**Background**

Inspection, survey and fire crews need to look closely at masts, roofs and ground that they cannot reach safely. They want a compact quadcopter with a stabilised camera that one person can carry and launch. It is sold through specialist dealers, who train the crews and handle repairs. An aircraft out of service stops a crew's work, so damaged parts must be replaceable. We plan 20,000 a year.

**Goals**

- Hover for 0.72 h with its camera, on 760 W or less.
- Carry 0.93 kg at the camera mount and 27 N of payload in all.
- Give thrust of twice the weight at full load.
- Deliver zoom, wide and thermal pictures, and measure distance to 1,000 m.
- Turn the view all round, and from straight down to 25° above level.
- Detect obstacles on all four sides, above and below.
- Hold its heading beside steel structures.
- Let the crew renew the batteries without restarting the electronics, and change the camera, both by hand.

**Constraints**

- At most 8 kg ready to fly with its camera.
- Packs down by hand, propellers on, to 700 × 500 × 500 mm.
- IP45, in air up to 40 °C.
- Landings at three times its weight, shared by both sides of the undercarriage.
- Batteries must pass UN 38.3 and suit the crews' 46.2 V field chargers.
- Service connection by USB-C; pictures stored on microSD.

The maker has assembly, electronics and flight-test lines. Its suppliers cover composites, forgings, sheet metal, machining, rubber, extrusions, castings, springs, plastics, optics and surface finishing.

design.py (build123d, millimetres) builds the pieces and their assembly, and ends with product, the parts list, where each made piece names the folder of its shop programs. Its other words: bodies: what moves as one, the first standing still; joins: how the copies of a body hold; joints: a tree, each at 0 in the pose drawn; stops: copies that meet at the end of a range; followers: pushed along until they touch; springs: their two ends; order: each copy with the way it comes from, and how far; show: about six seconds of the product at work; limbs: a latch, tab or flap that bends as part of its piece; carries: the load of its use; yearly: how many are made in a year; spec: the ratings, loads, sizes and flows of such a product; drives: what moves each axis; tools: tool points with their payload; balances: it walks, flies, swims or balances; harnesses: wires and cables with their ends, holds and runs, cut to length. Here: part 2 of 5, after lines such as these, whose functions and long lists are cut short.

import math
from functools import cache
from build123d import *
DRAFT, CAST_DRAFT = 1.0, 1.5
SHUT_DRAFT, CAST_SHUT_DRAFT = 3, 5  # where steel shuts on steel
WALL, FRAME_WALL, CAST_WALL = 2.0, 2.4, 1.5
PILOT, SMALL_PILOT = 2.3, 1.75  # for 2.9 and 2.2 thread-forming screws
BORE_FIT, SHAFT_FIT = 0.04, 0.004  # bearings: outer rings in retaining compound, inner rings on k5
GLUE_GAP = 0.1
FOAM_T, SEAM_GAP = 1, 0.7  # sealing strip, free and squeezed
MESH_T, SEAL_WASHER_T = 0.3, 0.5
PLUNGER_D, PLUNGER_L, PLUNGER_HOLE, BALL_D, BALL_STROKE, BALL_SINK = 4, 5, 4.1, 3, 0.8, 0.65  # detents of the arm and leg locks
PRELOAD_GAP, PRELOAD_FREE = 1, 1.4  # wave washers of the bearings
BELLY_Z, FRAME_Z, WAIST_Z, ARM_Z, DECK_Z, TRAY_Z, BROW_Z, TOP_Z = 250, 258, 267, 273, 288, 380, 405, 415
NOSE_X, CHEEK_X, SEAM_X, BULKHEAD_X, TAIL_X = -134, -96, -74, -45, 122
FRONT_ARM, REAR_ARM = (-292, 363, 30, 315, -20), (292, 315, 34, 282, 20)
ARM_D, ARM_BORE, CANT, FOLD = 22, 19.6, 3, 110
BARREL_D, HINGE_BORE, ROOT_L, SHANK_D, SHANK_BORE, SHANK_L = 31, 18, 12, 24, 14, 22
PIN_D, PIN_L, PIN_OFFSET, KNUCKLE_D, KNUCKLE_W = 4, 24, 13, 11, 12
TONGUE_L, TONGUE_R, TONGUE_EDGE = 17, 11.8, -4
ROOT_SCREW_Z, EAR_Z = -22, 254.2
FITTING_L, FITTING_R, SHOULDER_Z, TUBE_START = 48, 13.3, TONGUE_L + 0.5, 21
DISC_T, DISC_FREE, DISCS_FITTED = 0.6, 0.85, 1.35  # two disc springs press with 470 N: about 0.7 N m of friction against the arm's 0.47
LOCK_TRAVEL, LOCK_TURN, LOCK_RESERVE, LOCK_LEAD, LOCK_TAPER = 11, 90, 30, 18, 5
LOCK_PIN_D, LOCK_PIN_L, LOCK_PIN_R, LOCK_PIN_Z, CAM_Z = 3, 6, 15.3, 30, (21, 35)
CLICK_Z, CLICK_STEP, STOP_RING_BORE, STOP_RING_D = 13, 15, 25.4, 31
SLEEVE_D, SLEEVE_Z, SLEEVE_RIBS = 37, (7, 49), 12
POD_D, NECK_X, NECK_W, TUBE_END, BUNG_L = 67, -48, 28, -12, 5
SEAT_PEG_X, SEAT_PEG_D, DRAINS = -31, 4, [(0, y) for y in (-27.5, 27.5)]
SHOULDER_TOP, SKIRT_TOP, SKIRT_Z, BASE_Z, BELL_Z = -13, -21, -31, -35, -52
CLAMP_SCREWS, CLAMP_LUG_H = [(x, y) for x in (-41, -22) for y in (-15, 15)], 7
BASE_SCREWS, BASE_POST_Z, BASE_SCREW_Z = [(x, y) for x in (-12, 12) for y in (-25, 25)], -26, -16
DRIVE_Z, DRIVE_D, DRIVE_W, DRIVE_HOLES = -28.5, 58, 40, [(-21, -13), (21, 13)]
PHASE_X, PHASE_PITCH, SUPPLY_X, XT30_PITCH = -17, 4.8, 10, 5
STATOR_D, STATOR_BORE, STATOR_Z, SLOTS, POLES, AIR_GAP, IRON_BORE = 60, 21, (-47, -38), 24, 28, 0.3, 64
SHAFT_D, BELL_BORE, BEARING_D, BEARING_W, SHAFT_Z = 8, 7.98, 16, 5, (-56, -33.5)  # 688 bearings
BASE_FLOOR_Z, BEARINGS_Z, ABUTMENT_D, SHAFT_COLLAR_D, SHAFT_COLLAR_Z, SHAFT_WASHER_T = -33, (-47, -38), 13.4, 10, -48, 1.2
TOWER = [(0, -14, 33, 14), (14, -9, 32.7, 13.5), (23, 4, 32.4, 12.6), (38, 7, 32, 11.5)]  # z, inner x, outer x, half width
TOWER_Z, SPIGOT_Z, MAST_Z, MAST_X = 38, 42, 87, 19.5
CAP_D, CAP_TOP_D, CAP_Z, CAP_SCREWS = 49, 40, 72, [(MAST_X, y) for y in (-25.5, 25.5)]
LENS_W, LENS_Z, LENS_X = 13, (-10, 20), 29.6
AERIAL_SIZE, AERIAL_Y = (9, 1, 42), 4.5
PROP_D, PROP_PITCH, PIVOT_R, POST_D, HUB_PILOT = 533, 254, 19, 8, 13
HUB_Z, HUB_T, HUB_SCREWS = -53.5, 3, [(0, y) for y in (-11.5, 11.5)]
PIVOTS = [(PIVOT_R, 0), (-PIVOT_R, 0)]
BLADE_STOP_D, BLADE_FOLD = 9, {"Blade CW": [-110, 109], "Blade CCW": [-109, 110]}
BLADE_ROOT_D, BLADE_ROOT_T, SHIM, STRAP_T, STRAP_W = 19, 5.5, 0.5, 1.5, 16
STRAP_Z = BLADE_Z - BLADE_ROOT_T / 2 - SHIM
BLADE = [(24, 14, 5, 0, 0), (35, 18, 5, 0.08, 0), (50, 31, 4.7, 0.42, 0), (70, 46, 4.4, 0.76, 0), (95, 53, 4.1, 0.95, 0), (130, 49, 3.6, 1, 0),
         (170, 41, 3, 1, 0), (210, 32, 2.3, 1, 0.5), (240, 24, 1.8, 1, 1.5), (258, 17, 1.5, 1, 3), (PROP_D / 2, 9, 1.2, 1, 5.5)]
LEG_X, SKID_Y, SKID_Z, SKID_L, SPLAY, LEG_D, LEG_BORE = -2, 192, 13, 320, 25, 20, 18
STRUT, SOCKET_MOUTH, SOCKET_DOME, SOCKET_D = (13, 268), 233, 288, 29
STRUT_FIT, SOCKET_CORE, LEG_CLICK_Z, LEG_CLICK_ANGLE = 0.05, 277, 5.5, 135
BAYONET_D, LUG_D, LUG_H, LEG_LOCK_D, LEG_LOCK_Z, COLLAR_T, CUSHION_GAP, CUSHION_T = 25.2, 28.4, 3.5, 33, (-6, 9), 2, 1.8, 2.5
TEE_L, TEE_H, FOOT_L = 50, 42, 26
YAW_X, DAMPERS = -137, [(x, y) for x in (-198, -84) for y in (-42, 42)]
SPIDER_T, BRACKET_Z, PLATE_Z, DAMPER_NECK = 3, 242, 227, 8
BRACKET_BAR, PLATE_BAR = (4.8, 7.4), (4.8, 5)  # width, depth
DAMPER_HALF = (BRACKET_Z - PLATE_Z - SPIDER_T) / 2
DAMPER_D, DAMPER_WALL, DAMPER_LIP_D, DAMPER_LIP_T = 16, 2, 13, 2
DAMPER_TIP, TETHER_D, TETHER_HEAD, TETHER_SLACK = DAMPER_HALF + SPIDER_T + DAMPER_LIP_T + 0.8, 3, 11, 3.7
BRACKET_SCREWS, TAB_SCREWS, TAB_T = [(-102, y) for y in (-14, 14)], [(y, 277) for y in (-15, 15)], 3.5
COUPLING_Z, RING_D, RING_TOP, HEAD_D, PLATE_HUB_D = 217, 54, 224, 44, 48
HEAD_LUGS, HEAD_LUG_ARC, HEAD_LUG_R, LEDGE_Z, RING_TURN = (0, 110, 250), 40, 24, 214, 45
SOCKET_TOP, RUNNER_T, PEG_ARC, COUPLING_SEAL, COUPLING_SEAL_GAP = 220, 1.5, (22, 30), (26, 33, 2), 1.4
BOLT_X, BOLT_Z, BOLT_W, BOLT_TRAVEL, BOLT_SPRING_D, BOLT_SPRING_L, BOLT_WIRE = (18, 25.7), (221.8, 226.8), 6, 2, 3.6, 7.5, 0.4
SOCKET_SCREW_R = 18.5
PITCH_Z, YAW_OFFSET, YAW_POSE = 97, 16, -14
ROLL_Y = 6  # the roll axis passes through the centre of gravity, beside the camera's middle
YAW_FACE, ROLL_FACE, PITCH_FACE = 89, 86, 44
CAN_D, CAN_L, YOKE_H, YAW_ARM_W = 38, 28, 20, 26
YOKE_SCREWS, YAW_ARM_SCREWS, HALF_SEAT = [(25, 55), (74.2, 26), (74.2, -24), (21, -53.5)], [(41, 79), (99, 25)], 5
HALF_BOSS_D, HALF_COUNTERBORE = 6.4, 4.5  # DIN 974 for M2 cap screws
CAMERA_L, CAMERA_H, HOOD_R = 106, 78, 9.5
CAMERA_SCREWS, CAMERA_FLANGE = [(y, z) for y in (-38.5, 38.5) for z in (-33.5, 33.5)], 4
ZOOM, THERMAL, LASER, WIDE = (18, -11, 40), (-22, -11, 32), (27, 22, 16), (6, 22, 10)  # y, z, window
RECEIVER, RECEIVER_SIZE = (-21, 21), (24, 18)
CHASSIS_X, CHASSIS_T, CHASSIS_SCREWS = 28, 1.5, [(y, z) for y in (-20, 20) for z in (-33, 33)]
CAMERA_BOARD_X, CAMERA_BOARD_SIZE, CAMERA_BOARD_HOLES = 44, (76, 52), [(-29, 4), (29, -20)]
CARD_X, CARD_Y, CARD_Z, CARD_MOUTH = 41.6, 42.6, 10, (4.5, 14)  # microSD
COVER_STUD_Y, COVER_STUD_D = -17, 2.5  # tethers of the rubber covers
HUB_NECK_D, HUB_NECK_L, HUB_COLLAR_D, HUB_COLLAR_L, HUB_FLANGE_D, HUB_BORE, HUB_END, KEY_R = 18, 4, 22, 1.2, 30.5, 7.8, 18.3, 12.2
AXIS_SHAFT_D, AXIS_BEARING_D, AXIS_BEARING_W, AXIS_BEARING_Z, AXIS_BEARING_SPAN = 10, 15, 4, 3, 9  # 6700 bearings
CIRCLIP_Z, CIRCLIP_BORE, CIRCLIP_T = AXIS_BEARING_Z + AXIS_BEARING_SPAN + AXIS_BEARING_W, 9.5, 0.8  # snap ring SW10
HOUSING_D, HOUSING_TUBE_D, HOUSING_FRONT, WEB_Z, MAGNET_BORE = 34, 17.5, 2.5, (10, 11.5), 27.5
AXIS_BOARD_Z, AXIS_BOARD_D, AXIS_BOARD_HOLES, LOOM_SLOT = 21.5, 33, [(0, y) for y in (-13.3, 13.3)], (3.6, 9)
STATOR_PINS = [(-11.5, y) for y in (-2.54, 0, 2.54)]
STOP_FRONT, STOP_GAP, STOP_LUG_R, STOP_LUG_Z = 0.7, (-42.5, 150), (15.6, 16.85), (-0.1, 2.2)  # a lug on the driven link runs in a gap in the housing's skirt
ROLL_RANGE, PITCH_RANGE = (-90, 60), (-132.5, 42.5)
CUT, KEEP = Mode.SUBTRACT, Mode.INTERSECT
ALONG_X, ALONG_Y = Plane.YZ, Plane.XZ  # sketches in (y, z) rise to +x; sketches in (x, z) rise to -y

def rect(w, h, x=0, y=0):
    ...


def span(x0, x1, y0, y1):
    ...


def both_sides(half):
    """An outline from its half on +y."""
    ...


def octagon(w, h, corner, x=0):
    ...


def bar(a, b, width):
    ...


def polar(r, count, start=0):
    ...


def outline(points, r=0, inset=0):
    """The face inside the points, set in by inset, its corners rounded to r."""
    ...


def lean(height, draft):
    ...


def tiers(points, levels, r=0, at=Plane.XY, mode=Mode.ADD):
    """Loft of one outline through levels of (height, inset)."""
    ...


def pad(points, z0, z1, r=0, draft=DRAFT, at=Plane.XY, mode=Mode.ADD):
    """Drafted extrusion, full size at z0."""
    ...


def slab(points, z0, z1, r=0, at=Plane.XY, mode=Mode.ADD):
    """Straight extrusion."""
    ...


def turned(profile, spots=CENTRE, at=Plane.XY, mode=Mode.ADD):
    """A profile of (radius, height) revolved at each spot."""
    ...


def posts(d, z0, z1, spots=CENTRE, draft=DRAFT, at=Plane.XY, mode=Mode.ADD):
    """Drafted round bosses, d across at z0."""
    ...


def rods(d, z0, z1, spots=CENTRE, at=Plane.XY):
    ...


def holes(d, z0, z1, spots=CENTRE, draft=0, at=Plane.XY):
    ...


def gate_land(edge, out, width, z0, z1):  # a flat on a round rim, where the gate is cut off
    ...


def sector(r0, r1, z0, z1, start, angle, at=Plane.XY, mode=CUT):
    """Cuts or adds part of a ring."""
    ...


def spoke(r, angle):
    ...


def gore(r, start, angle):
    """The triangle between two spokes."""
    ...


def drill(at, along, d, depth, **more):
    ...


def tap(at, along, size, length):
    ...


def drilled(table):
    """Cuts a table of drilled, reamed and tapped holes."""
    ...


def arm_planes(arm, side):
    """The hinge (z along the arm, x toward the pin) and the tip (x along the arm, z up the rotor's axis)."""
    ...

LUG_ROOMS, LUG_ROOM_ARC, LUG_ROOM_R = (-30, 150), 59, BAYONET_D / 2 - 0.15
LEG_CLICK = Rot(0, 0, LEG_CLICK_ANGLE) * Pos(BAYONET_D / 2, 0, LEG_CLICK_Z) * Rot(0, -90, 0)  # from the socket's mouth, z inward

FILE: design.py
@cache
def make_leg_lock():
    (z0, z1), r, bore, floor = LEG_LOCK_Z, LEG_LOCK_D / 2, BAYONET_D / 2 + 0.15, -COLLAR_T - CUSHION_GAP
    with BuildPart() as lock:
        turned([(0, z0), (r - 0.8, z0), (r - 0.3, z0 + 1), (r, z1), (0, z1)])
        tiers(rect(49, 4), [(z1, 0), (z0 + 2, 0.3)], 1.2)
        pad(bar(spoke(r - 2, LEG_CLICK_ANGLE), spoke(bore + PLUNGER_L + 0.3, LEG_CLICK_ANGLE), 7), z1, LEG_CLICK_Z - 3.5, 1)
        holes(PLUNGER_HOLE, 0.5, -PLUNGER_L - 1, at=Plane(LEG_CLICK))
        holes(2 * bore, floor, z1, draft=-0.6)
        holes(23.2, z0, 0)
        for start in LUG_ROOMS:  # the lugs' entry, and their room under the lips
            revolve(Plane.XZ.rotated((0, 0, start + LUG_ROOM_ARC)) * outline([(11, floor), (LUG_D / 2 + 0.2, floor), (LUG_D / 2 + 0.4, z1), (11, z1)]), Axis.Z, 92, mode=CUT)
            with BuildPart(mode=CUT):
                turned([(LUG_ROOM_R - 0.05, z0), (LUG_D / 2 + 0.35, z0), (LUG_D / 2 + 0.2, LUG_H), (bore - 1, LUG_H), (bore - 1, floor), (LUG_ROOM_R, floor)], at=Plane.XY.rotated((0, 0, 90)))
                pad(gore(LEG_LOCK_D, start, LUG_ROOM_ARC), LUG_H, z0, draft=-SHUT_DRAFT, mode=KEEP)
    return lock.part


@cache
def make_skid_tee():
    half, bore = TEE_L / 2, LEG_D / 2 + 0.05
    with BuildPart() as tee:
        turned([(0, -half), (11.5, -half), (12.2, -14), (12.2, 14), (11.5, half), (0, half)], at=ALONG_X)
        turned([(0, 0), (12, 0), (12, 20), (11.6, TEE_H), (0, TEE_H)])
        turned([(0, -half), (bore + 0.22, -half), (bore, 0), (bore + 0.22, half), (0, half)], at=ALONG_X, mode=CUT)
        holes(2 * bore, STRUT[0], TEE_H, draft=-0.5)
    return tee.part


@cache
def make_skid_end():
    """z from the end of the skid tube."""
    with BuildPart() as foot:
        rods(2 * SKID_Z, 4 - FOOT_L, 4)
        fillet(foot.edges().filter_by(GeomType.CIRCLE), 2.5)
        holes(LEG_D - 0.6, -FOOT_L, 0)
    return foot.part


# ---------------------------------------------------------------- Arm hinges

ROOT_HOLES = [
    drill((PIN_OFFSET, -PIN_L / 2 - 1, 0), (0, 1, 0), 3.8, PIN_L + 4, ream=PIN_D - 0.02),
    *[tap((x * SHANK_D / 2, y * SHANK_D / 2, ROOT_SCREW_Z), (-x, -y, 0), 3, 6) for arm in (FRONT_ARM, REAR_ARM) for x, y in polar(1, 2, 90 + arm[4])]]
FITTING_HOLES = [
    drill((PIN_OFFSET, -KNUCKLE_W / 2 - 1, 0), (0, 1, 0), 3.8, KNUCKLE_W + 4, ream=PIN_D + 0.05),
    *[drill((way * FITTING_R, 0, LOCK_PIN_Z), (-way, 0, 0), 2.8, 5, ream=LOCK_PIN_D - 0.02) for way in (-1, 1)]]
CHEEKS = (-KNUCKLE_W / 2, KNUCKLE_W / 2 + 0.05 - DISCS_FITTED)
PIN_SPOT, FOLD_STOP, EAR_REACH = [(PIN_OFFSET, 0)], (19.2, -4.9), (18.3, 11.5)


def barrel(z):
    """Radius of the cone on which the sleeve draws the hinge shut."""
    return BARREL_D / 2 - 0.1 - lean(z - SLEEVE_Z[0], LOCK_TAPER)


ARM_CLICK = Pos(barrel(CLICK_Z), 0, CLICK_Z) * Rot(0, -90, 0)


@cache
def make_hinge_root(cast=False):
    r, end, bore, gap, half = BARREL_D / 2, -ROOT_L - SHANK_L, HINGE_BORE / 2, KNUCKLE_W / 2 + 0.1, PIN_L / 2
    with BuildPart() as root:
        turned([(TONGUE_R, 0), (r, 0), *[(barrel(z), z) for z in (SLEEVE_Z[0], TONGUE_L - 1)], (r - 1.4, TONGUE_L), (TONGUE_R + 0.45, TONGUE_L)])
        pad(span(-20, TONGUE_EDGE, -20, 20), 0, TONGUE_L, draft=SHUT_DRAFT, mode=KEEP)
        turned([(0, 0), (r, 0), (r - 0.3, -ROOT_L), ((SHANK_D - GLUE_GAP) / 2, -ROOT_L), (SHANK_D / 2 - 0.3, end + 0.6), (SHANK_D / 2 - 0.9, end), (0, end)])
        with BuildPart():  # stop for the folded arm
            slab([(14, -3), FOLD_STOP, (FOLD_STOP[0] - 0.05, -6.4), (14, -11)], -5, 5, at=ALONG_Y)
            pad(rect(60, 8), 0, -ROOT_L, draft=CAST_DRAFT, mode=KEEP)
        holes(KNUCKLE_D + 0.8, -gap - 0.5, gap + 0.5, PIN_SPOT, at=ALONG_Y)
        with BuildPart():  # ears
            turned([(0, -half), (KNUCKLE_D / 2, 0.4 - half), (KNUCKLE_D / 2, half - 0.4), (0, half)], PIN_SPOT, ALONG_Y)
            loft([Plane.XY.offset(z) * outline(span(6, x, inset - half, half - inset)) for z, x, inset in ((0, EAR_REACH[0], 0.55), (-ROOT_L, EAR_REACH[1], 1.1))], ruled=True)
            tiers(rect(60, 2 * gap), [(-ROOT_L, -0.3), (-6, 0.1), (6, -0.1)], mode=CUT)
        gate_land((0, r), (0, 1), 3.6, 0, -2.2)
        turned([(0, 6), (bore + 0.76, 6), (bore + 0.3, 1 - ROOT_L), (SHANK_BORE / 2 + 0.3, ROOT_SCREW_Z + 4), (SHANK_BORE / 2, end), (0, end)], mode=CUT)
        if not cast:
            drilled(ROOT_HOLES)
    return root.part


@cache
def make_arm_fitting(cast=False):
    r, step, spigot = BARREL_D / 2, CAM_Z[1] + LOCK_TRAVEL, (STOP_RING_BORE - GLUE_GAP) / 2
    with BuildPart() as fitting:
        turned([(0, 0), (r, 0), *[(barrel(z), z) for z in (SLEEVE_Z[0], SHOULDER_Z)], (FITTING_R, SHOULDER_Z), (FITTING_R - 0.3, step), (spigot, step), (spigot - 0.05, FITTING_L), (0, FITTING_L)],
               at=Plane.XY.rotated((0, 0, 180)))
        with BuildPart(mode=CUT):  # bed of the root's tongue
            turned([(TONGUE_R - 0.1, 0), (r + 1, 0), (r + 1, SHOULDER_Z), (TONGUE_R + 0.36, SHOULDER_Z)])
            pad(span(-20, TONGUE_EDGE + 0.1, -20, 20), 0, TONGUE_L + 1, draft=SHUT_DRAFT, mode=KEEP)
        for angle in range(-LOCK_RESERVE, LOCK_RESERVE + 1, CLICK_STEP):  # flutes for the sleeve's detent
            holes(BALL_D + 0.04, -2.5, 6, at=Plane(Rot(0, 0, angle) * Pos(barrel(CLICK_Z) + BALL_D / 2 - BALL_SINK, 0, CLICK_Z) * Rot(0, -LOCK_TAPER, 0)))
        holes(ARM_D + 0.1, TUBE_START, FITTING_L, draft=-0.6)
        for cheek in CHEEKS:
            holes(KNUCKLE_D + 1.6, cheek, math.copysign(r, cheek), PIN_SPOT, -2, ALONG_Y)
        rods(KNUCKLE_D, *CHEEKS, PIN_SPOT, ALONG_Y)
        holes(HINGE_BORE + 1.4, -KNUCKLE_D / 2, TUBE_START, draft=DRAFT)
        gate_land((0, r), (0, 1), 3.6, 0, 2.4)
        if cast:
            holes(PIN_D - 0.6, *reversed(CHEEKS), PIN_SPOT, DRAFT, ALONG_Y)
        else:
            drilled(FITTING_HOLES)
    return fitting.part


@cache
def make_lock_sleeve():
    (z0, z1), r, (foot, top), room = SLEEVE_Z, SLEEVE_D / 2, CAM_Z, LOCK_PIN_R + 0.2
    locked, end = LOCK_PIN_Z - LOCK_PIN_D / 2 - 0.03, LOCK_RESERVE + 6
    with BuildPart() as sleeve:
        turned([(room + 0.3, z0), (r + 0.5, z0), (r + 0.4, z0 + 4), (r - 0.4, z0 + 5), (r - 1.1, z1 - 2), (r - 1.6, z1), (room + 0.3, z1), (room, foot)])
        for a, b in zip(polar(r - 2, SLEEVE_RIBS, 15), polar(r + 0.4, SLEEVE_RIBS, 15)):
            pad(bar(a, b, 4), z0 + 2, z1 - 4, draft=1.2)
        pad(span(r - 2, barrel(CLICK_Z) + PLUNGER_L + 0.5, -4, 4), z0, CLICK_Z + 4.5, 1)  # holds the detent, and marks the locked position
        with BuildPart():  # cone, cams and their end stops, between two grooves for the pins
            rods(2 * room + 2, z0 + 0.3, foot + 2)
            for side in (0, 180):
                loft([Plane.XZ.rotated((0, 0, side + a)) * outline(span(FITTING_R - 1, room + 0.8, foot + 1, locked + LOCK_LEAD * a / 360)) for a in range(-LOCK_TURN, end + 15, 15)])
                stop = [spoke(room + 1.2, side + a) for a in range(end, LOCK_TURN + 1, 18)]
                pad([spoke(10, side + end), *stop, spoke(10, side + LOCK_TURN)], foot + 0.5, top, draft=1.2)
            turned([(0, z0), (room + 0.5, z0), *[(barrel(z), z) for z in (z0 + 1.2, foot)], (FITTING_R + 0.15, foot), (FITTING_R + 0.3, top), (0, top)], mode=CUT)
            tiers(rect(LOCK_PIN_D + 1, SLEEVE_D), [(z0, -0.15), (foot, 0), (top, -0.15)], mode=CUT)
        holes(PLUNGER_HOLE, 1, -PLUNGER_L - 1, at=Plane(ARM_CLICK))
    return sleeve.part


def peg_angle(arm, side):
    """Where the motor seat's peg lies about the tube, from the lock pins."""
    hinge, tip = arm_planes(arm, side)
    return math.degrees(math.atan2(-tip.z_dir.dot(hinge.y_dir), -tip.z_dir.dot(hinge.x_dir)))


@cache
def make_arm_tube(arm):
    """Cross-drilled for the lock pins, and for the seat's peg on a left or a right arm: these set the rotor's cant"""
    with BuildPart() as tube:
        turned(span(ARM_BORE / 2, ARM_D / 2, TUBE_START, arm[3] + TUBE_END))
        holes(LOCK_PIN_D, -ARM_D, ARM_D, [(0, LOCK_PIN_Z)], at=ALONG_X)
        for side in (-1, 1):
            holes(SEAT_PEG_D, 0, ARM_D, [(0, arm[3] + SEAT_PEG_X)], at=ALONG_X.rotated((0, 0, peg_angle(arm, side) % 180)))
    return tube.part


# ---------------------------------------------------------------- Arm tips

SEAT_TAIL_X = -POD_D / 2 - lean(SKIRT_TOP, SHUT_DRAFT)
SEAT_HOLES = [tap((x, y, 0), (0, 0, -1), 3, 6) for x, y in CLAMP_SCREWS] + [drill((x, y, BASE_SCREW_Z), (0, 0, -1), 3.4, 12) for x, y in BASE_SCREWS]
BASE_HOLES = [tap((x, y, BASE_POST_Z), (0, 0, -1), 3, 10) for x, y in BASE_SCREWS] + [tap((x, y, DRIVE_Z), (0, 0, -1), 2, 7.5) for x, y in DRIVE_HOLES]
BELL_HOLES = [tap((x, y, HUB_Z), (0, 0, 1), 3, 7) for x, y in HUB_SCREWS]
HUB_HOLES = [tap((x, y, STRAP_Z), (0, 0, 1), 4, 11) for x, y in PIVOTS]


def tower_section(z, x0, x1, half, inset=0):
    return Plane.XY.offset(z) * outline(octagon(x1 - x0, 2 * half, 4.5, (x0 + x1) / 2), 3, inset)


def lens_outline(gap=0):
    half = LENS_W / 2 + gap
    side = [(half - lean(z, SHUT_DRAFT), z) for z in (LENS_Z[0], 0, LENS_Z[1] + gap)]
    return side + [(-y, z) for y, z in reversed(side)]


def lens_notch(z, gap):
    """The lamp's opening between the joint face and z."""
    return pad(span(LENS_X - 2, POD_D, -LENS_W / 2 - gap, LENS_W / 2 + gap), 0, z, draft=SHUT_DRAFT, mode=CUT)


@cache
def make_motor_seat(cast=False):
    r, half = POD_D / 2, NECK_W / 2
    with BuildPart() as seat:
        posts(NECK_W, -r + 1, NECK_X, at=ALONG_X)
        slab(rect(120, 40), 0, 20, mode=CUT)
        turned([(0, SKIRT_Z), (r - 0.3, SKIRT_Z), (r, SKIRT_TOP), (r - 1.5, SKIRT_TOP + 2), (20, SHOULDER_TOP), (0, SHOULDER_TOP)])
        loft([Plane.XY.offset(z) * outline(both_sides([(nose, y - 6), (nose - 4.5, y), (tail, y)])) for z, nose, tail, y in ((SKIRT_TOP, r, -r, half + 0.6), (0, r - 0.5, SEAT_TAIL_X, half))], ruled=True)
        (outer, y), (inner, _) = CLAMP_SCREWS[1], CLAMP_SCREWS[3]
        pad(rect(7.4, 2 * y + 7.4, outer), 0, -9, 3.5, CAST_DRAFT)
        pad(rect(6, 2 * y + 6, inner), 0, SKIRT_TOP + 1, 2.8, -DRAFT)
        turned([(0, SKIRT_Z), (r - 2, SKIRT_Z), (r - 2.4, SKIRT_TOP - 0.5), (19.5, SHOULDER_TOP - 1.8), (0, SHOULDER_TOP - 1.8)], mode=CUT)
        turned([(0, BASE_POST_Z), (3.6, BASE_POST_Z), (3.9, SKIRT_TOP + 2.5), (3.7, BASE_SCREW_Z), (0, BASE_SCREW_Z)], BASE_SCREWS)
        holes(6.4, BASE_SCREW_Z, SHOULDER_TOP, BASE_SCREWS, -5)
        pad(octagon(LENS_X - TUBE_END, NECK_W - 4.6, 4.4, (LENS_X + TUBE_END) / 2), 0, SKIRT_TOP - 1, 2, -DRAFT, mode=CUT)
        with BuildPart(mode=CUT):  # cored under the tube
            pad(span(5 - r, TUBE_END - 2.5, -11.7, 11.7), SKIRT_TOP - 1, -9, 1.5, CAST_DRAFT)
            holes(ARM_D + 4.4, NECK_X, 0, at=ALONG_X)
        holes(ARM_D + 0.1, NECK_X, TUBE_END + 5, at=ALONG_X)
        posts(SEAT_PEG_D - 0.02, -ARM_D / 2 - 0.3, -ARM_BORE / 2 + 0.3, [(SEAT_PEG_X, 0)])
        lens_notch(LENS_Z[0] - GLUE_GAP, GLUE_GAP)
        gate_land((0, r), (0, 1), 5.5, SKIRT_TOP, SKIRT_TOP - 2.6)
        if not cast:
            drilled(SEAT_HOLES)
    return seat.part


@cache
def make_pod_cover():
    top = TOWER[-1][1:]
    with BuildPart() as cover:
        posts(NECK_W - 0.6, TUBE_END + 8, NECK_X, draft=0.5, at=ALONG_X)
        loft([tower_section(*row) for row in TOWER], ruled=True)
        loft([tower_section(TOWER_Z, *top, 1.6), tower_section(SPIGOT_Z, *top, 1.9)], ruled=True)
        for x, y in CLAMP_SCREWS[1::2]:
            pad(rect(7.4, 2 * y + 7.4, x), 0, CLAMP_LUG_H, 3.5)
        loft([*[tower_section(*row, 2.2) for row in TOWER[:-1]], tower_section(SPIGOT_Z - WALL, *top, 3.3)], ruled=True, mode=CUT)
        holes(ARM_D, NECK_X, TUBE_END + 7, at=ALONG_X)
        slab(rect(120, 40), -20, SEAM_GAP, mode=CUT)  # the screws draw it onto the tube across this gap, which the seal fills
        lens_notch(LENS_Z[1] + SEAM_GAP, SEAM_GAP)
        holes(3.4, 0, CLAMP_LUG_H, CLAMP_SCREWS)
        slab(rect(AERIAL_SIZE[0] + 0.1, AERIAL_SIZE[1] + 0.1, MAST_X, AERIAL_Y), TOWER_Z, SPIGOT_Z, mode=CUT)
        holes(7, TOWER_Z, SPIGOT_Z, [(MAST_X, -2)])
    return cover.part


@cache
def make_lamp_lens():
    with BuildPart() as lens:
        tiers(lens_outline(), [(LENS_X, 0), (POD_D / 2 - 1, 0.04), (POD_D / 2 + 0.3, 1.2)], at=ALONG_X)
        pad(rect(8.2, 20.2, 0, sum(LENS_Z) / 2), LENS_X, LENS_X + 1.5, at=ALONG_X, mode=CUT)  # seat of the lamp
    return lens.part


@cache
def make_antenna_mast():
    foot, tip = TOWER[-1][1:], (MAST_X - 8, MAST_X + 9, 8.8)
    with BuildPart() as mast:
        loft([tower_section(TOWER_Z, *foot), tower_section(MAST_Z - 1.5, *tip), tower_section(MAST_Z, *tip, 1.5)], ruled=True)
        loft([tower_section(TOWER_Z, *foot, 1.5), tower_section(MAST_Z - 2, *tip, 1.5)], ruled=True, mode=CUT)
    return mast.part


@cache
def make_antenna_tray():
    r, top = CAP_D / 2, TOWER[-1][1:]
    with BuildPart() as tray:
        turned([(0, TOWER_Z), (r - 3, TOWER_Z), (r, SPIGOT_Z - 1.5), (r, SPIGOT_Z), (r - 1.9, SPIGOT_Z), (r - 2.2, SPIGOT_Z + 1.5), (r - 3.6, SPIGOT_Z + 1.5), (r - 3.7, SPIGOT_Z), (0, SPIGOT_Z)], [(MAST_X, 0)])
        posts(6, SPIGOT_Z, TOWER_Z + 1, CAP_SCREWS)
        loft([tower_section(TOWER_Z, *top, 1.5), tower_section(SPIGOT_Z, *top, 1.8)], ruled=True, mode=CUT)
        holes(2.4, TOWER_Z, SPIGOT_Z, CAP_SCREWS)
    return tray.part


@cache
def make_antenna_cap():
    r, top, spot = CAP_D / 2, CAP_TOP_D / 2, [(MAST_X, 0)]
    with BuildPart() as cap:
        turned([(0, SPIGOT_Z), (r, SPIGOT_Z), (r - 0.1, SPIGOT_Z + 3), (r - 0.9, SPIGOT_Z + 4), (top, CAP_Z), (0, CAP_Z)], spot)
        fillet(cap.edges().sort_by(Axis.Z)[-1], 3.5)
        posts(5.4, SPIGOT_Z, SPIGOT_Z + 8.5, CAP_SCREWS)
        turned([(0, SPIGOT_Z), (r - 1.8, SPIGOT_Z), (top - 1.4, CAP_Z - 3.5), (top - 3, CAP_Z - 1.8), (0, CAP_Z - 1.8)], spot, mode=CUT)
        holes(SMALL_PILOT, SPIGOT_Z, SPIGOT_Z + 7.2, CAP_SCREWS)
    return cap.part


# ---------------------------------------------------------------- Motors and propellers

ABUTMENT_Z = (BEARINGS_Z[0] + BEARING_W, BEARINGS_Z[1] - PRELOAD_GAP)


def bearing_seats(d, bottom, abutment, top, stock):
    """Profile, from the top down, of two seats with lead-ins and a shoulder between them."""
    r, (low, high), neck = (d + BORE_FIT) / 2, abutment, ABUTMENT_D / 2
    mouth = [(r - stock, bottom)] if stock else [(r, bottom + 0.3), (r + 0.3, bottom)]
    return [(r + 0.3, top), (r - stock, top - 0.3 - stock), (r - 1.6 * stock, high + stock), (neck, high + stock), (neck + 0.1, low - stock), (r - 1.6 * stock, low - stock), *mouth]


@cache
def make_motor_base(stock=0):
    r, (foot, shoulder), lip = POD_D / 2, STATOR_Z, BASE_FLOOR_Z
    tube = STATOR_BORE / 2 - 0.02 + stock
    mouth = [(tube, foot)] if stock else [(tube - 0.3, foot), (tube, foot + 0.3)]
    with BuildPart() as base:
        turned([*mouth, (tube + stock, shoulder - stock), (12, shoulder - stock), (12.2, BASE_Z), (r, BASE_Z), (r - 0.2, SKIRT_Z), (r - 2.1, SKIRT_Z), (r - 2.3, SKIRT_Z + 1.5),
                (r - 3.6, SKIRT_Z + 1.5), (r - 3.9, lip), (11, lip), (10.5, lip + 1.5), *bearing_seats(BEARING_D, foot, ABUTMENT_Z, lip + 1.5, stock)])
        posts(7, lip, BASE_POST_Z, BASE_SCREWS, 2)
        posts(5.4, lip, DRIVE_Z, DRIVE_HOLES, 2)
        pad(rect(5, 15, PHASE_X), lip, BASE_Z, 2, 5, mode=CUT)  # for the phase leads
        holes(2.5, lip, BASE_Z, DRAINS, 5)
        gate_land((r, 0), (1, 0), 5, BASE_Z, BASE_Z + 2)
        if not stock:
            drilled(BASE_HOLES)
    return base.part


BELL_RIM_Z, BELL_SPIGOT_Z = BELL_Z + 2, BELL_Z + 4.5


@cache
def make_motor_bell(stock=0):
    r, spigot, nose = POD_D / 2, IRON_BORE / 2 - 0.02 + stock, SHAFT_COLLAR_Z
    with BuildPart() as bell:
        turned([(0, SHAFT_Z[0]), (HUB_PILOT / 2 - 0.2, SHAFT_Z[0]), (HUB_PILOT / 2 - 0.1, HUB_Z), (16, HUB_Z), (17.5, BELL_Z), (r - 1, BELL_Z), (r, BELL_Z + 1), (r, BELL_RIM_Z + stock),
                (spigot, BELL_RIM_Z + stock), (spigot, BELL_SPIGOT_Z), (30.4, BELL_SPIGOT_Z), (30.1, BELL_RIM_Z), (7.5, BELL_RIM_Z), (7, nose), (0, nose)])
        posts(7, BELL_RIM_Z, nose, HUB_SCREWS, 5)
        holes(8, BELL_Z, BELL_RIM_Z, polar(23.5, 8, 22.5), 5)  # cooling and drain holes
        if stock:
            holes(SHAFT_D - 0.8, nose, SHAFT_Z[0], draft=2)
        else:
            holes(BELL_BORE, nose, SHAFT_Z[0])
            holes(BELL_BORE + 0.6, nose, nose - 0.4, draft=45)
            drilled(BELL_HOLES)
    return bell.part


SHAFT_HOLE = tap((0, 0, SHAFT_Z[1]), (0, 0, -1), 4, 8.5) | {"depth": 11.5}


@cache
def make_motor_shaft():
    with BuildPart() as shaft:
        rods(SHAFT_D + SHAFT_FIT, *SHAFT_Z)
        chamfer(shaft.edges().filter_by(GeomType.CIRCLE), 0.3)
        rods(SHAFT_COLLAR_D, SHAFT_COLLAR_Z, BEARINGS_Z[0])
        drilled([SHAFT_HOLE])
    return shaft.part


@cache
def make_propeller_hub(cast=False):
    with BuildPart() as hub:
        pad(both_sides([(PIVOT_R + 9, 7), (0, 17), (-PIVOT_R - 9, 7)]), HUB_Z, HUB_Z - HUB_T, 8, 3)
        posts(POST_D, HUB_Z - HUB_T, STRAP_Z, PIVOTS)
        posts(BLADE_STOP_D, HUB_Z - HUB_T, STRAP_Z + 1, HUB_SCREWS, CAST_DRAFT)  # stops of the blades' necks
        holes(6.2, HUB_Z - HUB_T, STRAP_Z, HUB_SCREWS, -CAST_DRAFT)
        holes(HUB_PILOT, HUB_Z, HUB_Z - HUB_T, draft=-3)
        holes(3.3, HUB_Z, HUB_Z - HUB_T, HUB_SCREWS, -3)
        if not cast:
            drilled(HUB_HOLES)
    return hub.part


STRAP, STRAP_R, STRAP_HOLE, STRAP_EYE = rect(2 * PIVOT_R + STRAP_W, STRAP_W), 7.5, 4.3, 8


@cache
def make_hub_strap():
    with BuildPart() as strap:
        slab(STRAP, 0, STRAP_T, STRAP_R)
        holes(STRAP_HOLE, 0, STRAP_T, PIVOTS)
        holes(STRAP_EYE, 0, STRAP_T)
    return strap.part


def blade_point(row, along, height, hand):
    """A point of a blade section: along the chord from the leading edge (0 to 1), and above the camber line."""
    radius, chord, _, share, sweep = row
    angle = share * math.atan(PROP_PITCH / (2 * math.pi * radius))
    u, v = (0.5 - 0.1 * share - along) * chord - sweep, height + 0.14 * share * chord * along * (1 - along)
    return Vector(radius - PIVOT_R, hand * (u * math.cos(angle) - v * math.sin(angle)), u * math.sin(angle) + v * math.cos(angle))


def blade_section(row, hand):
    form = [(1, 0), (0.8, 0.42), (0.55, 0.83), (0.3, 1), (0.12, 0.82), (0.03, 0.42)]
    edge = 0.4
    upper, lower = ([blade_point(row, along, way * (edge + full * (row[2] / 2 - edge)), hand) for along, full in form] for way in (1, -1))
    points = [*upper, blade_point(row, 0, 0, hand), *reversed(lower)]
    return Face(Wire([Edge.make_spline(points, parameters=list(range(len(points)))), Edge.make_line(points[-1], points[0])]))


def blade(hand):
    with BuildPart() as part:
        loft([blade_section(row, hand) for row in BLADE])
        turned([(0, -BLADE_ROOT_T / 2), (BLADE_ROOT_D / 2 - 0.1, -BLADE_ROOT_T / 2), (BLADE_ROOT_D / 2, 0), (BLADE_ROOT_D / 2 - 0.1, BLADE_ROOT_T / 2), (0, BLADE_ROOT_T / 2)], at=Plane.XY.rotated((0, 0, 180)))
        holes(POST_D + 0.2, -BLADE_ROOT_T, BLADE_ROOT_T)
        gate_land((-BLADE_ROOT_D / 2, 0), (-1, 0), 2.8, 0, 2.4)
    return part.part


@cache
def make_blade_ccw():
    return blade(1)


@cache
def make_blade_cw():
    return blade(-1)


# ---------------------------------------------------------------- Damped mount

SOCKET_SCREWS = polar(SOCKET_SCREW_R, 3)
SOCKET_HOLES = [tap((x, y, PLATE_Z), (0, 0, -1), 3, 6) for x, y in SOCKET_SCREWS]
BOLT_PLANE = Plane.XY.rotated((0, 0, 180))  # x toward the release button
BRACKET_HOLES = [drill((NOSE_X - TAB_T, y, z), (1, 0, 0), 3.4, 6) for y, z in TAB_SCREWS]


def spider(bars, z, width, depth):
    """Drafted bars between the four damper eyes."""
    for a, b in bars:
        pad(bar(a, b, width), z, z + depth, draft=4)
    posts(16, z, z + SPIDER_T, DAMPERS, 5)
    turned([(0, z + SPIDER_T), (DAMPER_LIP_D / 2 + 0.3, z + SPIDER_T), (DAMPER_LIP_D / 2 + depth, z + SPIDER_T + depth), (0, z + SPIDER_T + depth)], DAMPERS, mode=CUT)
    holes(DAMPER_NECK, z, z + SPIDER_T, DAMPERS, -2)
    gate_land((DAMPERS[0][0] - 8, DAMPERS[0][1]), (-1, 0), 3, z, z + 2.8)

@cache
def make_gimbal_bracket(cast=False):
    tab, waist, rear = NOSE_X - TAB_T / 2, 34, BRACKET_SCREWS[0][0]
    with BuildPart() as bracket:
        spider([*[((x, y), (tab, math.copysign(waist, y))) for x, y in DAMPERS], ((tab, -waist), (tab, waist)), ((rear, -39), (rear, 39))], BRACKET_Z, *BRACKET_BAR)
        posts(7, BRACKET_Z, BRACKET_Z + BRACKET_BAR[1], [(tab, -waist), (tab, waist)], 5)
        pad(rect(TAB_T + 0.4, 40, tab - 0.2), BRACKET_Z, TAB_SCREWS[0][1] + 5, 1, 0.6)
        posts(8.5, BRACKET_Z, BELLY_Z - SEAL_WASHER_T, BRACKET_SCREWS, 3)
        holes(3.2, BRACKET_Z, BELLY_Z, BRACKET_SCREWS, -2)
        if not cast:
            drilled(BRACKET_HOLES)
    return bracket.part


@cache
def make_damped_plate():
    with BuildPart() as plate:
        spider([*[((x, y), (YAW_X, math.copysign(14, y))) for x, y in DAMPERS], ((YAW_X - 33, -29), (YAW_X - 33, 29))], PLATE_Z, *PLATE_BAR)
        holes(PLATE_HUB_D - 3.5, PLATE_Z + SPIDER_T, PLATE_Z + PLATE_BAR[1], [(YAW_X, 0)], -20)
        posts(PLATE_HUB_D, PLATE_Z, PLATE_Z + SPIDER_T, [(YAW_X, 0)], 5)
        holes(28, PLATE_Z, PLATE_Z + SPIDER_T, [(YAW_X, 0)], -5)
        holes(3.2, PLATE_Z, PLATE_Z + SPIDER_T, [(YAW_X + x, y) for x, y in SOCKET_SCREWS], -2)
    return plate.part


@cache
def make_damper():
    """A hollow ball of 30 Shore A silicone, z from its middle. On four of 1.9 N/mm the payload swings at 14 Hz, far under the rotors' 52."""
    half, neck = DAMPER_HALF, DAMPER_NECK / 2
    lip, rim = half + SPIDER_T, DAMPER_LIP_D / 2
    with BuildPart() as damper:
        for wall, mode in ((0, Mode.ADD), (DAMPER_WALL, CUT)):
            with BuildPart(mode=mode):
                Sphere(DAMPER_D / 2 - wall)
                slab(rect(20, 20), wall - half, half - wall, mode=KEEP)
        for way in (-1, 1):
            turned([(r, way * z) for r, z in ((0, half), (neck, half), (neck, lip), (rim, lip), (rim, lip + DAMPER_LIP_T), (neck, DAMPER_TIP), (0, DAMPER_TIP))])
        holes(4.5, -DAMPER_TIP, 0)
        holes(TETHER_D - 0.15, 0, DAMPER_TIP)
    return damper.part


@cache
def make_payload_socket(cast=False):
    """Open at the sides, so that rain runs off it."""
    pilot, (tail, _), floor, seat = HEAD_D / 2 + 0.1, BOLT_X, BOLT_Z[0] - 0.1, BOLT_X[0] - BOLT_SPRING_L
    with BuildPart() as socket:
        turned([(0, COUPLING_Z), (pilot, COUPLING_Z), (pilot + 0.05, LEDGE_Z + 0.7), (pilot + 0.5, LEDGE_Z + 0.2), (HEAD_LUG_R - 0.1, LEDGE_Z + 0.2), (HEAD_LUG_R, SOCKET_TOP), (0, SOCKET_TOP)])
        for angle in HEAD_LUGS:
            slot = [spoke(r, angle + way * (HEAD_LUG_ARC / 2 + 0.2)) for r, way in ((15, -1), (30, -1), (30, 1), (15, 1))]
            with BuildPart(mode=CUT):
                tiers(slot, [(SOCKET_TOP, 0), (LEDGE_Z + 0.8, -0.08), (LEDGE_Z, -0.8)])
                holes(HEAD_D, SOCKET_TOP, LEDGE_Z, draft=CAST_DRAFT)
            sector(pilot + 0.1, HEAD_LUG_R - 0.2, SOCKET_TOP, SOCKET_TOP + RUNNER_T, angle + PEG_ARC[0], PEG_ARC[1] - PEG_ARC[0], mode=Mode.ADD)  # the ring's stops
        posts(6.4, SOCKET_TOP, PLATE_Z, SOCKET_SCREWS, CAST_DRAFT)
        pad(span(seat - 2, pilot - 0.3, -BOLT_W / 2 - 2, BOLT_W / 2 + 2), SOCKET_TOP, PLATE_Z, 1, CAST_DRAFT, BOLT_PLANE)  # guide of the release button
        pad(span(tail - BOLT_TRAVEL, RING_D, -BOLT_W / 2 - 0.1, BOLT_W / 2 + 0.1), floor, PLATE_Z, draft=-DRAFT, at=BOLT_PLANE, mode=CUT)
        pad(span(seat, tail, -BOLT_SPRING_D / 2 - 0.15, BOLT_SPRING_D / 2 + 0.15), floor + 0.6, PLATE_Z, draft=-DRAFT, at=BOLT_PLANE, mode=CUT)
        inner, outer, bed, flare = COUPLING_SEAL[0] / 2 - 0.1, COUPLING_SEAL[1] / 2 + 0.3, COUPLING_Z + COUPLING_SEAL_GAP, lean(COUPLING_SEAL_GAP, 2 * CAST_DRAFT)
        turned([(inner - flare, COUPLING_Z), (outer + flare, COUPLING_Z), (outer, bed), (inner, bed)], mode=CUT)  # groove of the seal
        pad(rect(12.1, 20.1), COUPLING_Z, SOCKET_TOP, 1, -DRAFT, mode=CUT)
        if not cast:
            drilled(SOCKET_HOLES)
    return socket.part


RING_BORE, LIP_ARC, LIP_Z = 2 * HEAD_LUG_R + 0.3, HEAD_LUG_ARC - 2, LEDGE_Z - WALL / 2


@cache
def make_payload_ring():
    """Three runners hang it on the socket; the lips lie under the gaps between them."""
    r, bore, inner, foot = RING_D / 2, RING_BORE / 2, HEAD_D / 2 + 0.25, LEDGE_Z - WALL
    runner_top, runner_flare, lip_flare = SOCKET_TOP + RUNNER_T, lean(RUNNER_T, 2 * CAST_DRAFT), lean(WALL / 2, 2 * CAST_DRAFT)
    runner = [(inner, SOCKET_TOP), (r - 1, SOCKET_TOP), (r - 1, runner_top), (inner + runner_flare, runner_top)]
    lip = [(inner, LIP_Z), (inner + lip_flare, foot), (r - 1, foot), (r - 1, LEDGE_Z), (inner + lip_flare, LEDGE_Z)]
    with BuildPart() as ring:
        turned([(bore + 0.15, foot), (r - 0.3, foot), (r, RING_TOP), (bore + 0.08, RING_TOP), (bore, SOCKET_TOP)])
        posts(2.6, RING_TOP, foot + 1, polar(r - 0.4, 18, 10))  # grip ribs
        for angle, following in zip(HEAD_LUGS, [*HEAD_LUGS[1:], 360]):
            revolve(Plane.XZ.rotated((0, 0, angle + PEG_ARC[1])) * outline(runner), Axis.Z, following + PEG_ARC[0] - RING_TURN - angle - PEG_ARC[1])
            revolve(Plane.XZ.rotated((0, 0, angle - LIP_ARC / 2)) * outline(lip), Axis.Z, LIP_ARC)
            with BuildPart(mode=CUT):  # the die's way to the lip, and the ramp that draws the lug up
                revolve(Plane.XZ.rotated((0, 0, angle - LIP_ARC)) * outline([(inner - 1, foot), (bore + 0.2, foot), (bore + 0.4, RING_TOP), (inner - 1, RING_TOP)]), Axis.Z, 2 * LIP_ARC)
                pad(gore(RING_D, angle - LIP_ARC / 2, LIP_ARC), LIP_Z, RING_TOP, draft=-CAST_SHUT_DRAFT, mode=KEEP)
                slab([(-9, LEDGE_Z - 0.9), (-3, LEDGE_Z), (9, LEDGE_Z), (9, PLATE_Z), (-9, PLATE_Z)], 0, r, at=ALONG_X.rotated((0, 0, angle)), mode=KEEP)
        pad(span(inner, BOLT_X[1], -BOLT_W / 2 - 0.15, BOLT_W / 2 + 0.15), SOCKET_TOP + RUNNER_T, RING_TOP, draft=-DRAFT, at=BOLT_PLANE, mode=CUT)
        gate_land((r + 0.5, 0), (1, 0), 4, RING_TOP, RING_TOP - 1.6)
    return ring.part


@cache
def make_release_button():
    """Its bolt stands in a pocket of the locked ring until the pad is pressed."""
    (tail, nose), (low, top), back = BOLT_X, BOLT_Z, RING_D / 2 + 1.2 + BOLT_TRAVEL
    side = [(tail, low), (nose, low), (nose, RING_TOP + 0.3), (back, RING_TOP + 0.3), (back, low - 2), (back + 2, low - 2), (back + 2, top), (tail, top)]
    with BuildPart() as button:
        tiers(side, [(-BOLT_W / 2, 0.04), (0, 0), (BOLT_W / 2, 0.04)], at=ALONG_Y)
        posts(2.6, tail + 0.5, tail - 2, [(0, sum(BOLT_Z) / 2)], 5, ALONG_X)
    return button.part


@cache
def make_gimbal_head():
    """z from the yaw cartridge's output face. The cartridge goes in from above and hangs by its bead on a ledge; flats clock it and the plug."""
    top, r, seat, ledge = COUPLING_Z - PITCH_Z - YAW_FACE, HEAD_D / 2, (HOUSING_D + GLUE_GAP) / 2, WEB_Z[0]
    with BuildPart() as head:
        turned([(0, 0.6), (CAN_D / 2 - 0.2, 0.6), (CAN_D / 2, ledge - 2), (r - 0.3, 14), (r, top), (0, top)])
        for angle in HEAD_LUGS:
            sector(r - 0.5, HEAD_LUG_R, top - COUPLING_Z + LEDGE_Z, top, angle - HEAD_LUG_ARC / 2, HEAD_LUG_ARC, mode=Mode.ADD)
        holes(2 * seat, ledge, 0, draft=-0.5)
        with BuildPart(mode=CUT):
            turned([(0, ledge), (seat + 0.65, ledge), (seat + 0.7, 12), (r - 2, 15.5), (r - 1.8, top - 2), (r - 1.15, top - 2), (r - 1.15, top), (0, top)])
            slab(span(-r, -seat - 0.02, -9, 9), ledge, 12, mode=CUT)
            slab(span(-r, 1.75 - r, -9, 9), top - 2, top, mode=CUT)
    return head.part


# ---------------------------------------------------------------- Gimbal

YAW_PLANE = Plane((YAW_OFFSET, 0, YAW_FACE), (1, 0, 0), (0, 0, 1))
ROLL_PLANE = Plane((ROLL_FACE, 0, 0), (0, 0, 1), (1, 0, 0))
YOKE_HUB_PLANE = Plane((ROLL_FACE, ROLL_Y, 0), (0, 0, 1), (1, 0, 0))
PITCH_PLANE = Plane((0, PITCH_FACE, 0), (1, 0, 0), (0, 1, 0))
IDLER_PLANE = Plane((0, -PITCH_FACE, 0), (1, 0, 0), (0, -1, 0))
HOUSING_HOLES = [tap((x, y, AXIS_BOARD_Z), (0, 0, -1), 2, 5) for x, y in AXIS_BOARD_HOLES]
KEY_HOLE = drill((0, KEY_R, AXIS_BEARING_Z), (0, 0, -1), 1.8, 4.6, ream=1.98)
JOURNAL_D, BUSH_D, BUSH_Z, NECK_WEB = 8, 10, (2, 7), 0.25 - HUB_NECK_L
KEY_SPOT, YAW_KEY_SPOT, KEY_NOTCH = (0, KEY_R), (-KEY_R, 0), 2.2


AXIS_ABUTMENT_Z = (AXIS_BEARING_Z + AXIS_BEARING_W + PRELOAD_GAP, AXIS_BEARING_Z + AXIS_BEARING_SPAN)


@cache
def make_axis_housing(stock=0):
    r, (web, back), taper, tube = HOUSING_D / 2, WEB_Z, 0.2 * bool(stock), HOUSING_TUBE_D / 2 - 0.02
    with BuildPart() as housing:
        turned([(tube - 0.12, AXIS_BEARING_Z), (tube, web), (r - 1.45, web), (r - 1.2, STOP_FRONT), (r + stock, STOP_FRONT), (r + stock + taper, web), (r + 0.6, web), (r + 0.6, back),
                (r - 0.1, back), (r - 0.35, AXIS_BOARD_Z), (r - 1.5, AXIS_BOARD_Z), (r - 1.9, back), (9.4, back), (9.2, CIRCLIP_Z),
                *bearing_seats(AXIS_BEARING_D, AXIS_BEARING_Z, AXIS_ABUTMENT_Z, CIRCLIP_Z, stock)])
        sector(r - 2, r + 1, 0, HOUSING_FRONT, STOP_GAP[0], STOP_GAP[1] - STOP_GAP[0])
        posts(5, back, AXIS_BOARD_Z, AXIS_BOARD_HOLES, CAST_DRAFT)
        pad(rect(10, 13, r), AXIS_BOARD_Z, back + 2, draft=3, mode=CUT)  # way out for the cable
        slab(span(-r - 1, 0.05 - r, -10, 10), web, back, mode=CUT)  # flat on the bead, against turning
        pad(rect(2.6, 8, STATOR_PINS[1][0]), web, back, 1.2, -5, mode=CUT)
        if not stock:
            drilled(HOUSING_HOLES)
    return housing.part


HUB_SEAT_R, HUB_BELL, CIRCLIP_GROOVE = (AXIS_SHAFT_D + SHAFT_FIT) / 2, 1, CIRCLIP_T + 0.05
NECK = [(HUB_COLLAR_D / 2, -HUB_NECK_L - HUB_COLLAR_L), (HUB_COLLAR_D / 2, -HUB_NECK_L), (HUB_NECK_D / 2, -HUB_NECK_L), (HUB_NECK_D / 2, 0)]
HUB_PROFILE = [(HUB_FLANGE_D / 2, 0), (HUB_FLANGE_D / 2, 1.8), (MAGNET_BORE / 2 - 0.02, 1.8), (MAGNET_BORE / 2 - 0.02, 2.5), (5.7, 2.5), (5.7, AXIS_BEARING_Z),
               (HUB_SEAT_R, AXIS_BEARING_Z), (HUB_SEAT_R, HUB_END - 0.3), (HUB_SEAT_R - 0.3, HUB_END)]
PIVOT_PROFILE = [(HUB_COLLAR_D / 2, 0), (HUB_COLLAR_D / 2, 1.2), (JOURNAL_D / 2 - 0.03, 1.2), (JOURNAL_D / 2 - 0.03, 7.5), (JOURNAL_D / 2 - 0.5, 8)]


@cache
def make_axis_hub():
    with BuildPart() as hub:
        r, back = HUB_BORE / 2, NECK[0][1]
        turned([(r, back + HUB_BELL), (r + HUB_BELL, back), *NECK, *HUB_PROFILE, (r + 0.3, HUB_END), (r, HUB_END - 0.3)])
        turned(span(CIRCLIP_BORE / 2, HUB_SEAT_R + 1, CIRCLIP_Z, CIRCLIP_Z + CIRCLIP_GROOVE), mode=CUT)
        drilled([KEY_HOLE])
    return hub.part


@cache
def make_pitch_pivot():
    with BuildPart() as pivot:
        turned([(0, NECK[0][1]), *NECK, *PIVOT_PROFILE, (0, PIVOT_PROFILE[-1][1])])
    return pivot.part


def motor_can(at):
    r = CAN_D / 2
    turned([(0, 0.6), (r - 0.5, 0.6), (r, 1.2), (r, CAN_L - 2.4), (r - 1.8, CAN_L - 0.6), (1.2, CAN_L), (0, CAN_L)], at=at)


def motor_room(at):
    """The seat of a cartridge, with a keyed groove for its bead."""
    r, (web, back) = (HOUSING_D + GLUE_GAP) / 2, WEB_Z
    turned([(0, 0), (r, 0), (r, web - 0.15), (r + 0.7, web - 0.1), (r + 0.7, back + 0.1), (r, back + 0.15), (r, CAN_L - 2.2), (1.2, CAN_L - 1.6), (0, CAN_L - 1.6)], at=at, mode=CUT)
    slab(span(-r - 1, -r - 0.02, -5.2, 5.2), web - 0.5, back + 0.5, at=at)


def puck(at, r, depth, wall=0):
    """The round end of a link on a cartridge's output."""
    turned([(0, -wall), (r - wall - 0.6, -wall - 0.5), (r - wall, -wall - 1.2), (r - wall, wall + 2 - depth), (r - wall - 1.5, wall + 0.5 - depth), (1.2, wall - depth), (0, wall - depth)], at=at)


def seat_web(at, pull, reach, width):
    """Leaves a drafted web in a shell's hollow, from the parting to the far wall."""
    pad(span(0, reach, -width / 2, width / 2), 0, CAMERA_L / 2, draft=-DRAFT, at=Plane(at.origin, at.z_dir, pull), mode=CUT)


def hub_seat(at, key):
    """The bore that closes round a hub's neck, and the notch for its key pin."""
    holes(HUB_NECK_D + GLUE_GAP, 1, -HUB_NECK_L, at=at)
    if key:
        holes(KEY_NOTCH, 1, -HUB_NECK_L, [key], at=at)


def stop_arc(travel):
    return [end - turn for end, turn in zip(STOP_GAP, travel)]


def stop_land(travel):
    """What the stop lug overhangs, seen along the die's pull."""
    tip, r = max(stop_arc(travel), key=lambda angle: abs(angle - 90)), sum(STOP_LUG_R) / 2
    x, y = spoke(STOP_LUG_R[0], tip)
    return [(0, y - lean(x, CAST_SHUT_DRAFT)), (x, y), spoke(r, tip), spoke(r, (tip + 90) / 2), (0, r)]


def stop_lug(at, travel):
    start, end = stop_arc(travel)
    sector(*STOP_LUG_R, -1, STOP_LUG_Z[1], start, end - start, at, Mode.ADD)
    slab(stop_land(travel), -1, STOP_LUG_Z[0], at=at)


def close_half(spots, height, at, side, sunk):
    """Keeps one half of a hollow link, with its screw bosses."""
    slab(rect(400, 400), 0, -side * 100, at=at, mode=CUT)
    posts(HALF_BOSS_D, 0, side * (height - 1), spots, -CAST_DRAFT, at)
    if sunk:
        holes(HALF_COUNTERBORE, side * HALF_SEAT, side * height, spots, -2, at)


def half_holes(spots, at, side, sunk):
    way = at.z_dir * side
    return [drill(p, way, 2.4, HALF_SEAT + 2) if sunk else tap(p, way, 2, 6) for p in map(at.from_local_coords, spots)]


YOKE_GATE_Y, YOKE_ELBOW = -24, [(66, -60), (ROLL_FACE - 0.6, -36)]
YOKE_HOLES = {side: half_holes(YOKE_SCREWS, Plane.XY, side, side > 0) for side in (-1, 1)}
YAW_ARM_HOLES = {side: half_holes(YAW_ARM_SCREWS, ALONG_Y, side, side < 0) for side in (-1, 1)}


def yoke_half(side, cast):
    back, half = ROLL_FACE - 0.6, YOKE_H / 2
    fork = [(4, -60), *YOKE_ELBOW, (back, 36), (64, 67), (4, 67), (4, 51), (58, 51), (70.6, 34), (70.6, -34), (60, -47), (4, -47)]
    with BuildPart() as yoke:
        tiers(fork, [(0, 0), (side * (half - 1.5), 0.25), (side * half, 1.7)], 5)
        puck(YOKE_HUB_PLANE, 18, 16.5)
        motor_can(PITCH_PLANE)
        turned([(0, 1.7), (14, 2.1), (15, 2.7), (15, 15), (13, 17), (1.2, 17.5), (0, 17.5)], at=IDLER_PLANE)
        with BuildPart(mode=CUT):
            tiers(fork, [(0, CAST_WALL), (side * (half - 2.3), CAST_WALL + 0.3), (side * (half - CAST_WALL), 2.6)], 5)
            puck(YOKE_HUB_PLANE, 18, 16.5, CAST_WALL)
            turned([(0, 3.3), (13.4, 3.8), (13.4, 14.4), (12.3, 15.5), (1.2, 16), (0, 16)], at=IDLER_PLANE)
            seat_web(YOKE_HUB_PLANE, (0, 0, side), NECK_WEB, 29)
            seat_web(IDLER_PLANE, (0, 0, side), BUSH_Z[1] - 0.3, 15)
        motor_room(PITCH_PLANE)
        holes(BUSH_D + GLUE_GAP, 0, BUSH_Z[1], at=IDLER_PLANE)
        if side > 0:
            stop_lug(YOKE_HUB_PLANE, ROLL_RANGE)
        else:
            gate_land((ROLL_FACE - 0.35, YOKE_GATE_Y), (1, 0), 12, 0, -1.4)
        hub_seat(YOKE_HUB_PLANE, KEY_SPOT)
        close_half(YOKE_SCREWS, half, Plane.XY, side, side > 0)
        if not cast:
            drilled(YOKE_HOLES[side])
    return yoke.part


@cache
def make_yoke_upper(cast=False):
    return yoke_half(1, cast)


@cache
def make_yoke_lower(cast=False):
    return yoke_half(-1, cast)


def yaw_arm_half(side, cast):
    half, top, back = YAW_ARM_W / 2, YAW_FACE - 1.6, ROLL_FACE + CAN_L - 3.8
    knee = [(YAW_OFFSET, top), (77, top), (back, 52), (back, 0), (95, 0), (95, 47), (70, 75), (YAW_OFFSET, 75)]
    with BuildPart() as arm:
        tiers(knee, [(0, 0), (side * (half - 1.5), 0.3), (side * half, 1.8)], 5, ALONG_Y)
        puck(YAW_PLANE, CAN_D / 2, 15)
        motor_can(ROLL_PLANE)
        with BuildPart(mode=CUT):
            tiers(knee, [(0, CAST_WALL), (side * (half - 2.3), CAST_WALL + 0.4), (side * (half - CAST_WALL), 2.7)], 5, ALONG_Y)
            puck(YAW_PLANE, CAN_D / 2, 15, CAST_WALL)
            seat_web(YAW_PLANE, (0, -side, 0), NECK_WEB, 29)
        motor_room(ROLL_PLANE)
        hub_seat(YAW_PLANE, YAW_KEY_SPOT)
        close_half(YAW_ARM_SCREWS, half, ALONG_Y, side, side < 0)
        if not cast:
            drilled(YAW_ARM_HOLES[side])
    return arm.part


@cache
def make_yaw_arm_left(cast=False):
    return yaw_arm_half(1, cast)


@cache
def make_yaw_arm_right(cast=False):
    return yaw_arm_half(-1, cast)


FRONT_SHELL_HOLES = [tap((0, y, z), (-1, 0, 0), 2, 5) for y, z in CAMERA_SCREWS]
REAR_SHELL_HOLES = [
    *[drill((0, y, z), (1, 0, 0), 2.4, CAMERA_FLANGE + 2) for y, z in CAMERA_SCREWS],
    *[tap((CHASSIS_X + CHASSIS_T, y, z), (1, 0, 0), 2, 5.5) for y, z in CHASSIS_SCREWS],
    *[tap((CAMERA_BOARD_X, y, z), (1, 0, 0), 2, 5.5) for y, z in CAMERA_BOARD_HOLES]]
WINDOW_X, GLASS_T = -CAMERA_L / 2, 1.2
CARD_PLANE, CARD_RECESS = Plane((CARD_X, CARD_Y, CARD_Z), (-1, 0, 0), (0, 1, 0)), span(-5, 5, COVER_STUD_Y - 3.5, 10)


def camera_hood(levels):
    """Its corners grow rounder toward the windows."""
    loft([ALONG_X.offset(x) * outline(octagon(2 * PITCH_FACE - 0.4, CAMERA_H, 6 + 4.5 * x / WINDOW_X), HOOD_R, inset) for x, inset in levels], ruled=True)


@cache
def make_camera_front(cast=False):
    face = WINDOW_X
    with BuildPart() as shell:
        camera_hood([(0, 0), (face + 2, 0.9), (face, 2.4)])
        for y, z, d in (ZOOM, THERMAL, LASER, WIDE):
            posts(d + 4.6, face + 1, face - 2, [(y, z)], 8, ALONG_X)
        pad(rect(RECEIVER_SIZE[0] + 4.6, RECEIVER_SIZE[1] + 4.6, *RECEIVER), face + 1, face - 2, 3, 8, ALONG_X)
        with BuildPart(mode=CUT):
            camera_hood([(0, CAST_WALL), (face + 2.7, 0.9 + CAST_WALL), (face + CAST_WALL, 3.3)])
            for hub in (PITCH_PLANE, IDLER_PLANE):
                seat_web(hub, (-1, 0, 0), NECK_WEB, 3)
        for y, z in CAMERA_SCREWS:  # corner ribs
            spot, way = Vector(y, z), Vector(math.copysign(1, y), math.copysign(1, z))
            loft([ALONG_X.offset(x) * outline(bar(spot - way * reach, spot + way * out, width))
                  for x, reach, out, width in ((0, 1.6, 2.1, 4.6), (face + 1.4, 3, -1, 5.6))], ruled=True)
        for y, z, d in (ZOOM, THERMAL, LASER, WIDE):
            holes(d + 0.2, face, face - 3, [(y, z)], -3, ALONG_X)
            holes(d - 2.5, face, face + 2, [(y, z)], 3, ALONG_X)
        tiers(rect(*RECEIVER_SIZE, *RECEIVER), [(face, -0.1), (face - 3, -0.25)], 1.5, ALONG_X, CUT)
        tiers(rect(*RECEIVER_SIZE, *RECEIVER), [(face, 1.2), (face + 2, 1.3)], 2, ALONG_X, CUT)
        hub_seat(PITCH_PLANE, KEY_SPOT)
        hub_seat(IDLER_PLANE, None)
        stop_lug(PITCH_PLANE, PITCH_RANGE)
        slab(rect(200, 200), 0, 50, at=ALONG_X, mode=CUT)
        if not cast:
            drilled(FRONT_SHELL_HOLES)
    return shell.part


@cache
def make_camera_rear(cast=False):
    width, back = 2 * PITCH_FACE - 0.4, CAMERA_L / 2
    section = octagon(width - 0.4, CAMERA_H - 0.4, 15)
    with BuildPart() as shell:
        tiers(section, [(0, 0), (back - 5, 0.9), (back, 5)], 7, ALONG_X)
        pad(octagon(width, CAMERA_H, 6), 0, CAMERA_FLANGE, HOOD_R, CAST_DRAFT, ALONG_X)
        with BuildPart(mode=CUT):
            tiers(section, [(0, CAST_WALL), (back - 5.6, 0.9 + CAST_WALL), (back - CAST_WALL, 5.7)], 7, ALONG_X)
            for hub in (PITCH_PLANE, IDLER_PLANE):
                seat_web(hub, (1, 0, 0), NECK_WEB, 3)
        for y, z in CHASSIS_SCREWS:
            loft([ALONG_X.offset(x) * outline(span(y - half, y + half, z - math.copysign(half, z), z + math.copysign(out, z)))
                  for x, half, out in ((CHASSIS_X + CHASSIS_T, 2.3, 5), (back - 5.3, 2.8, 4.4), (back - 1, 2.9, 1))], ruled=True)
        posts(5, CAMERA_BOARD_X, back - 1, CAMERA_BOARD_HOLES, -2, ALONG_X)
        slab(CARD_RECESS, 0, 2, 3, CARD_PLANE, CUT)
        slab(rect(*CARD_MOUTH), -2, 0, 1.2, CARD_PLANE, CUT)
        holes(COVER_STUD_D, -2, 0, [(0, COVER_STUD_Y)], at=CARD_PLANE)
        hub_seat(PITCH_PLANE, KEY_SPOT)
        hub_seat(IDLER_PLANE, None)
        slab(rect(200, 200), 0, -50, at=ALONG_X, mode=CUT)
        if not cast:
            drilled(REAR_SHELL_HOLES)
    return shell.part


CHASSIS = [(-25, -36.5), (25, -36.5), (32, -24), (32, -4), (14, 4), (14, 24), (25, 29), (25, 36.5), (-25, 36.5), (-37, 24), (-37, -24)]
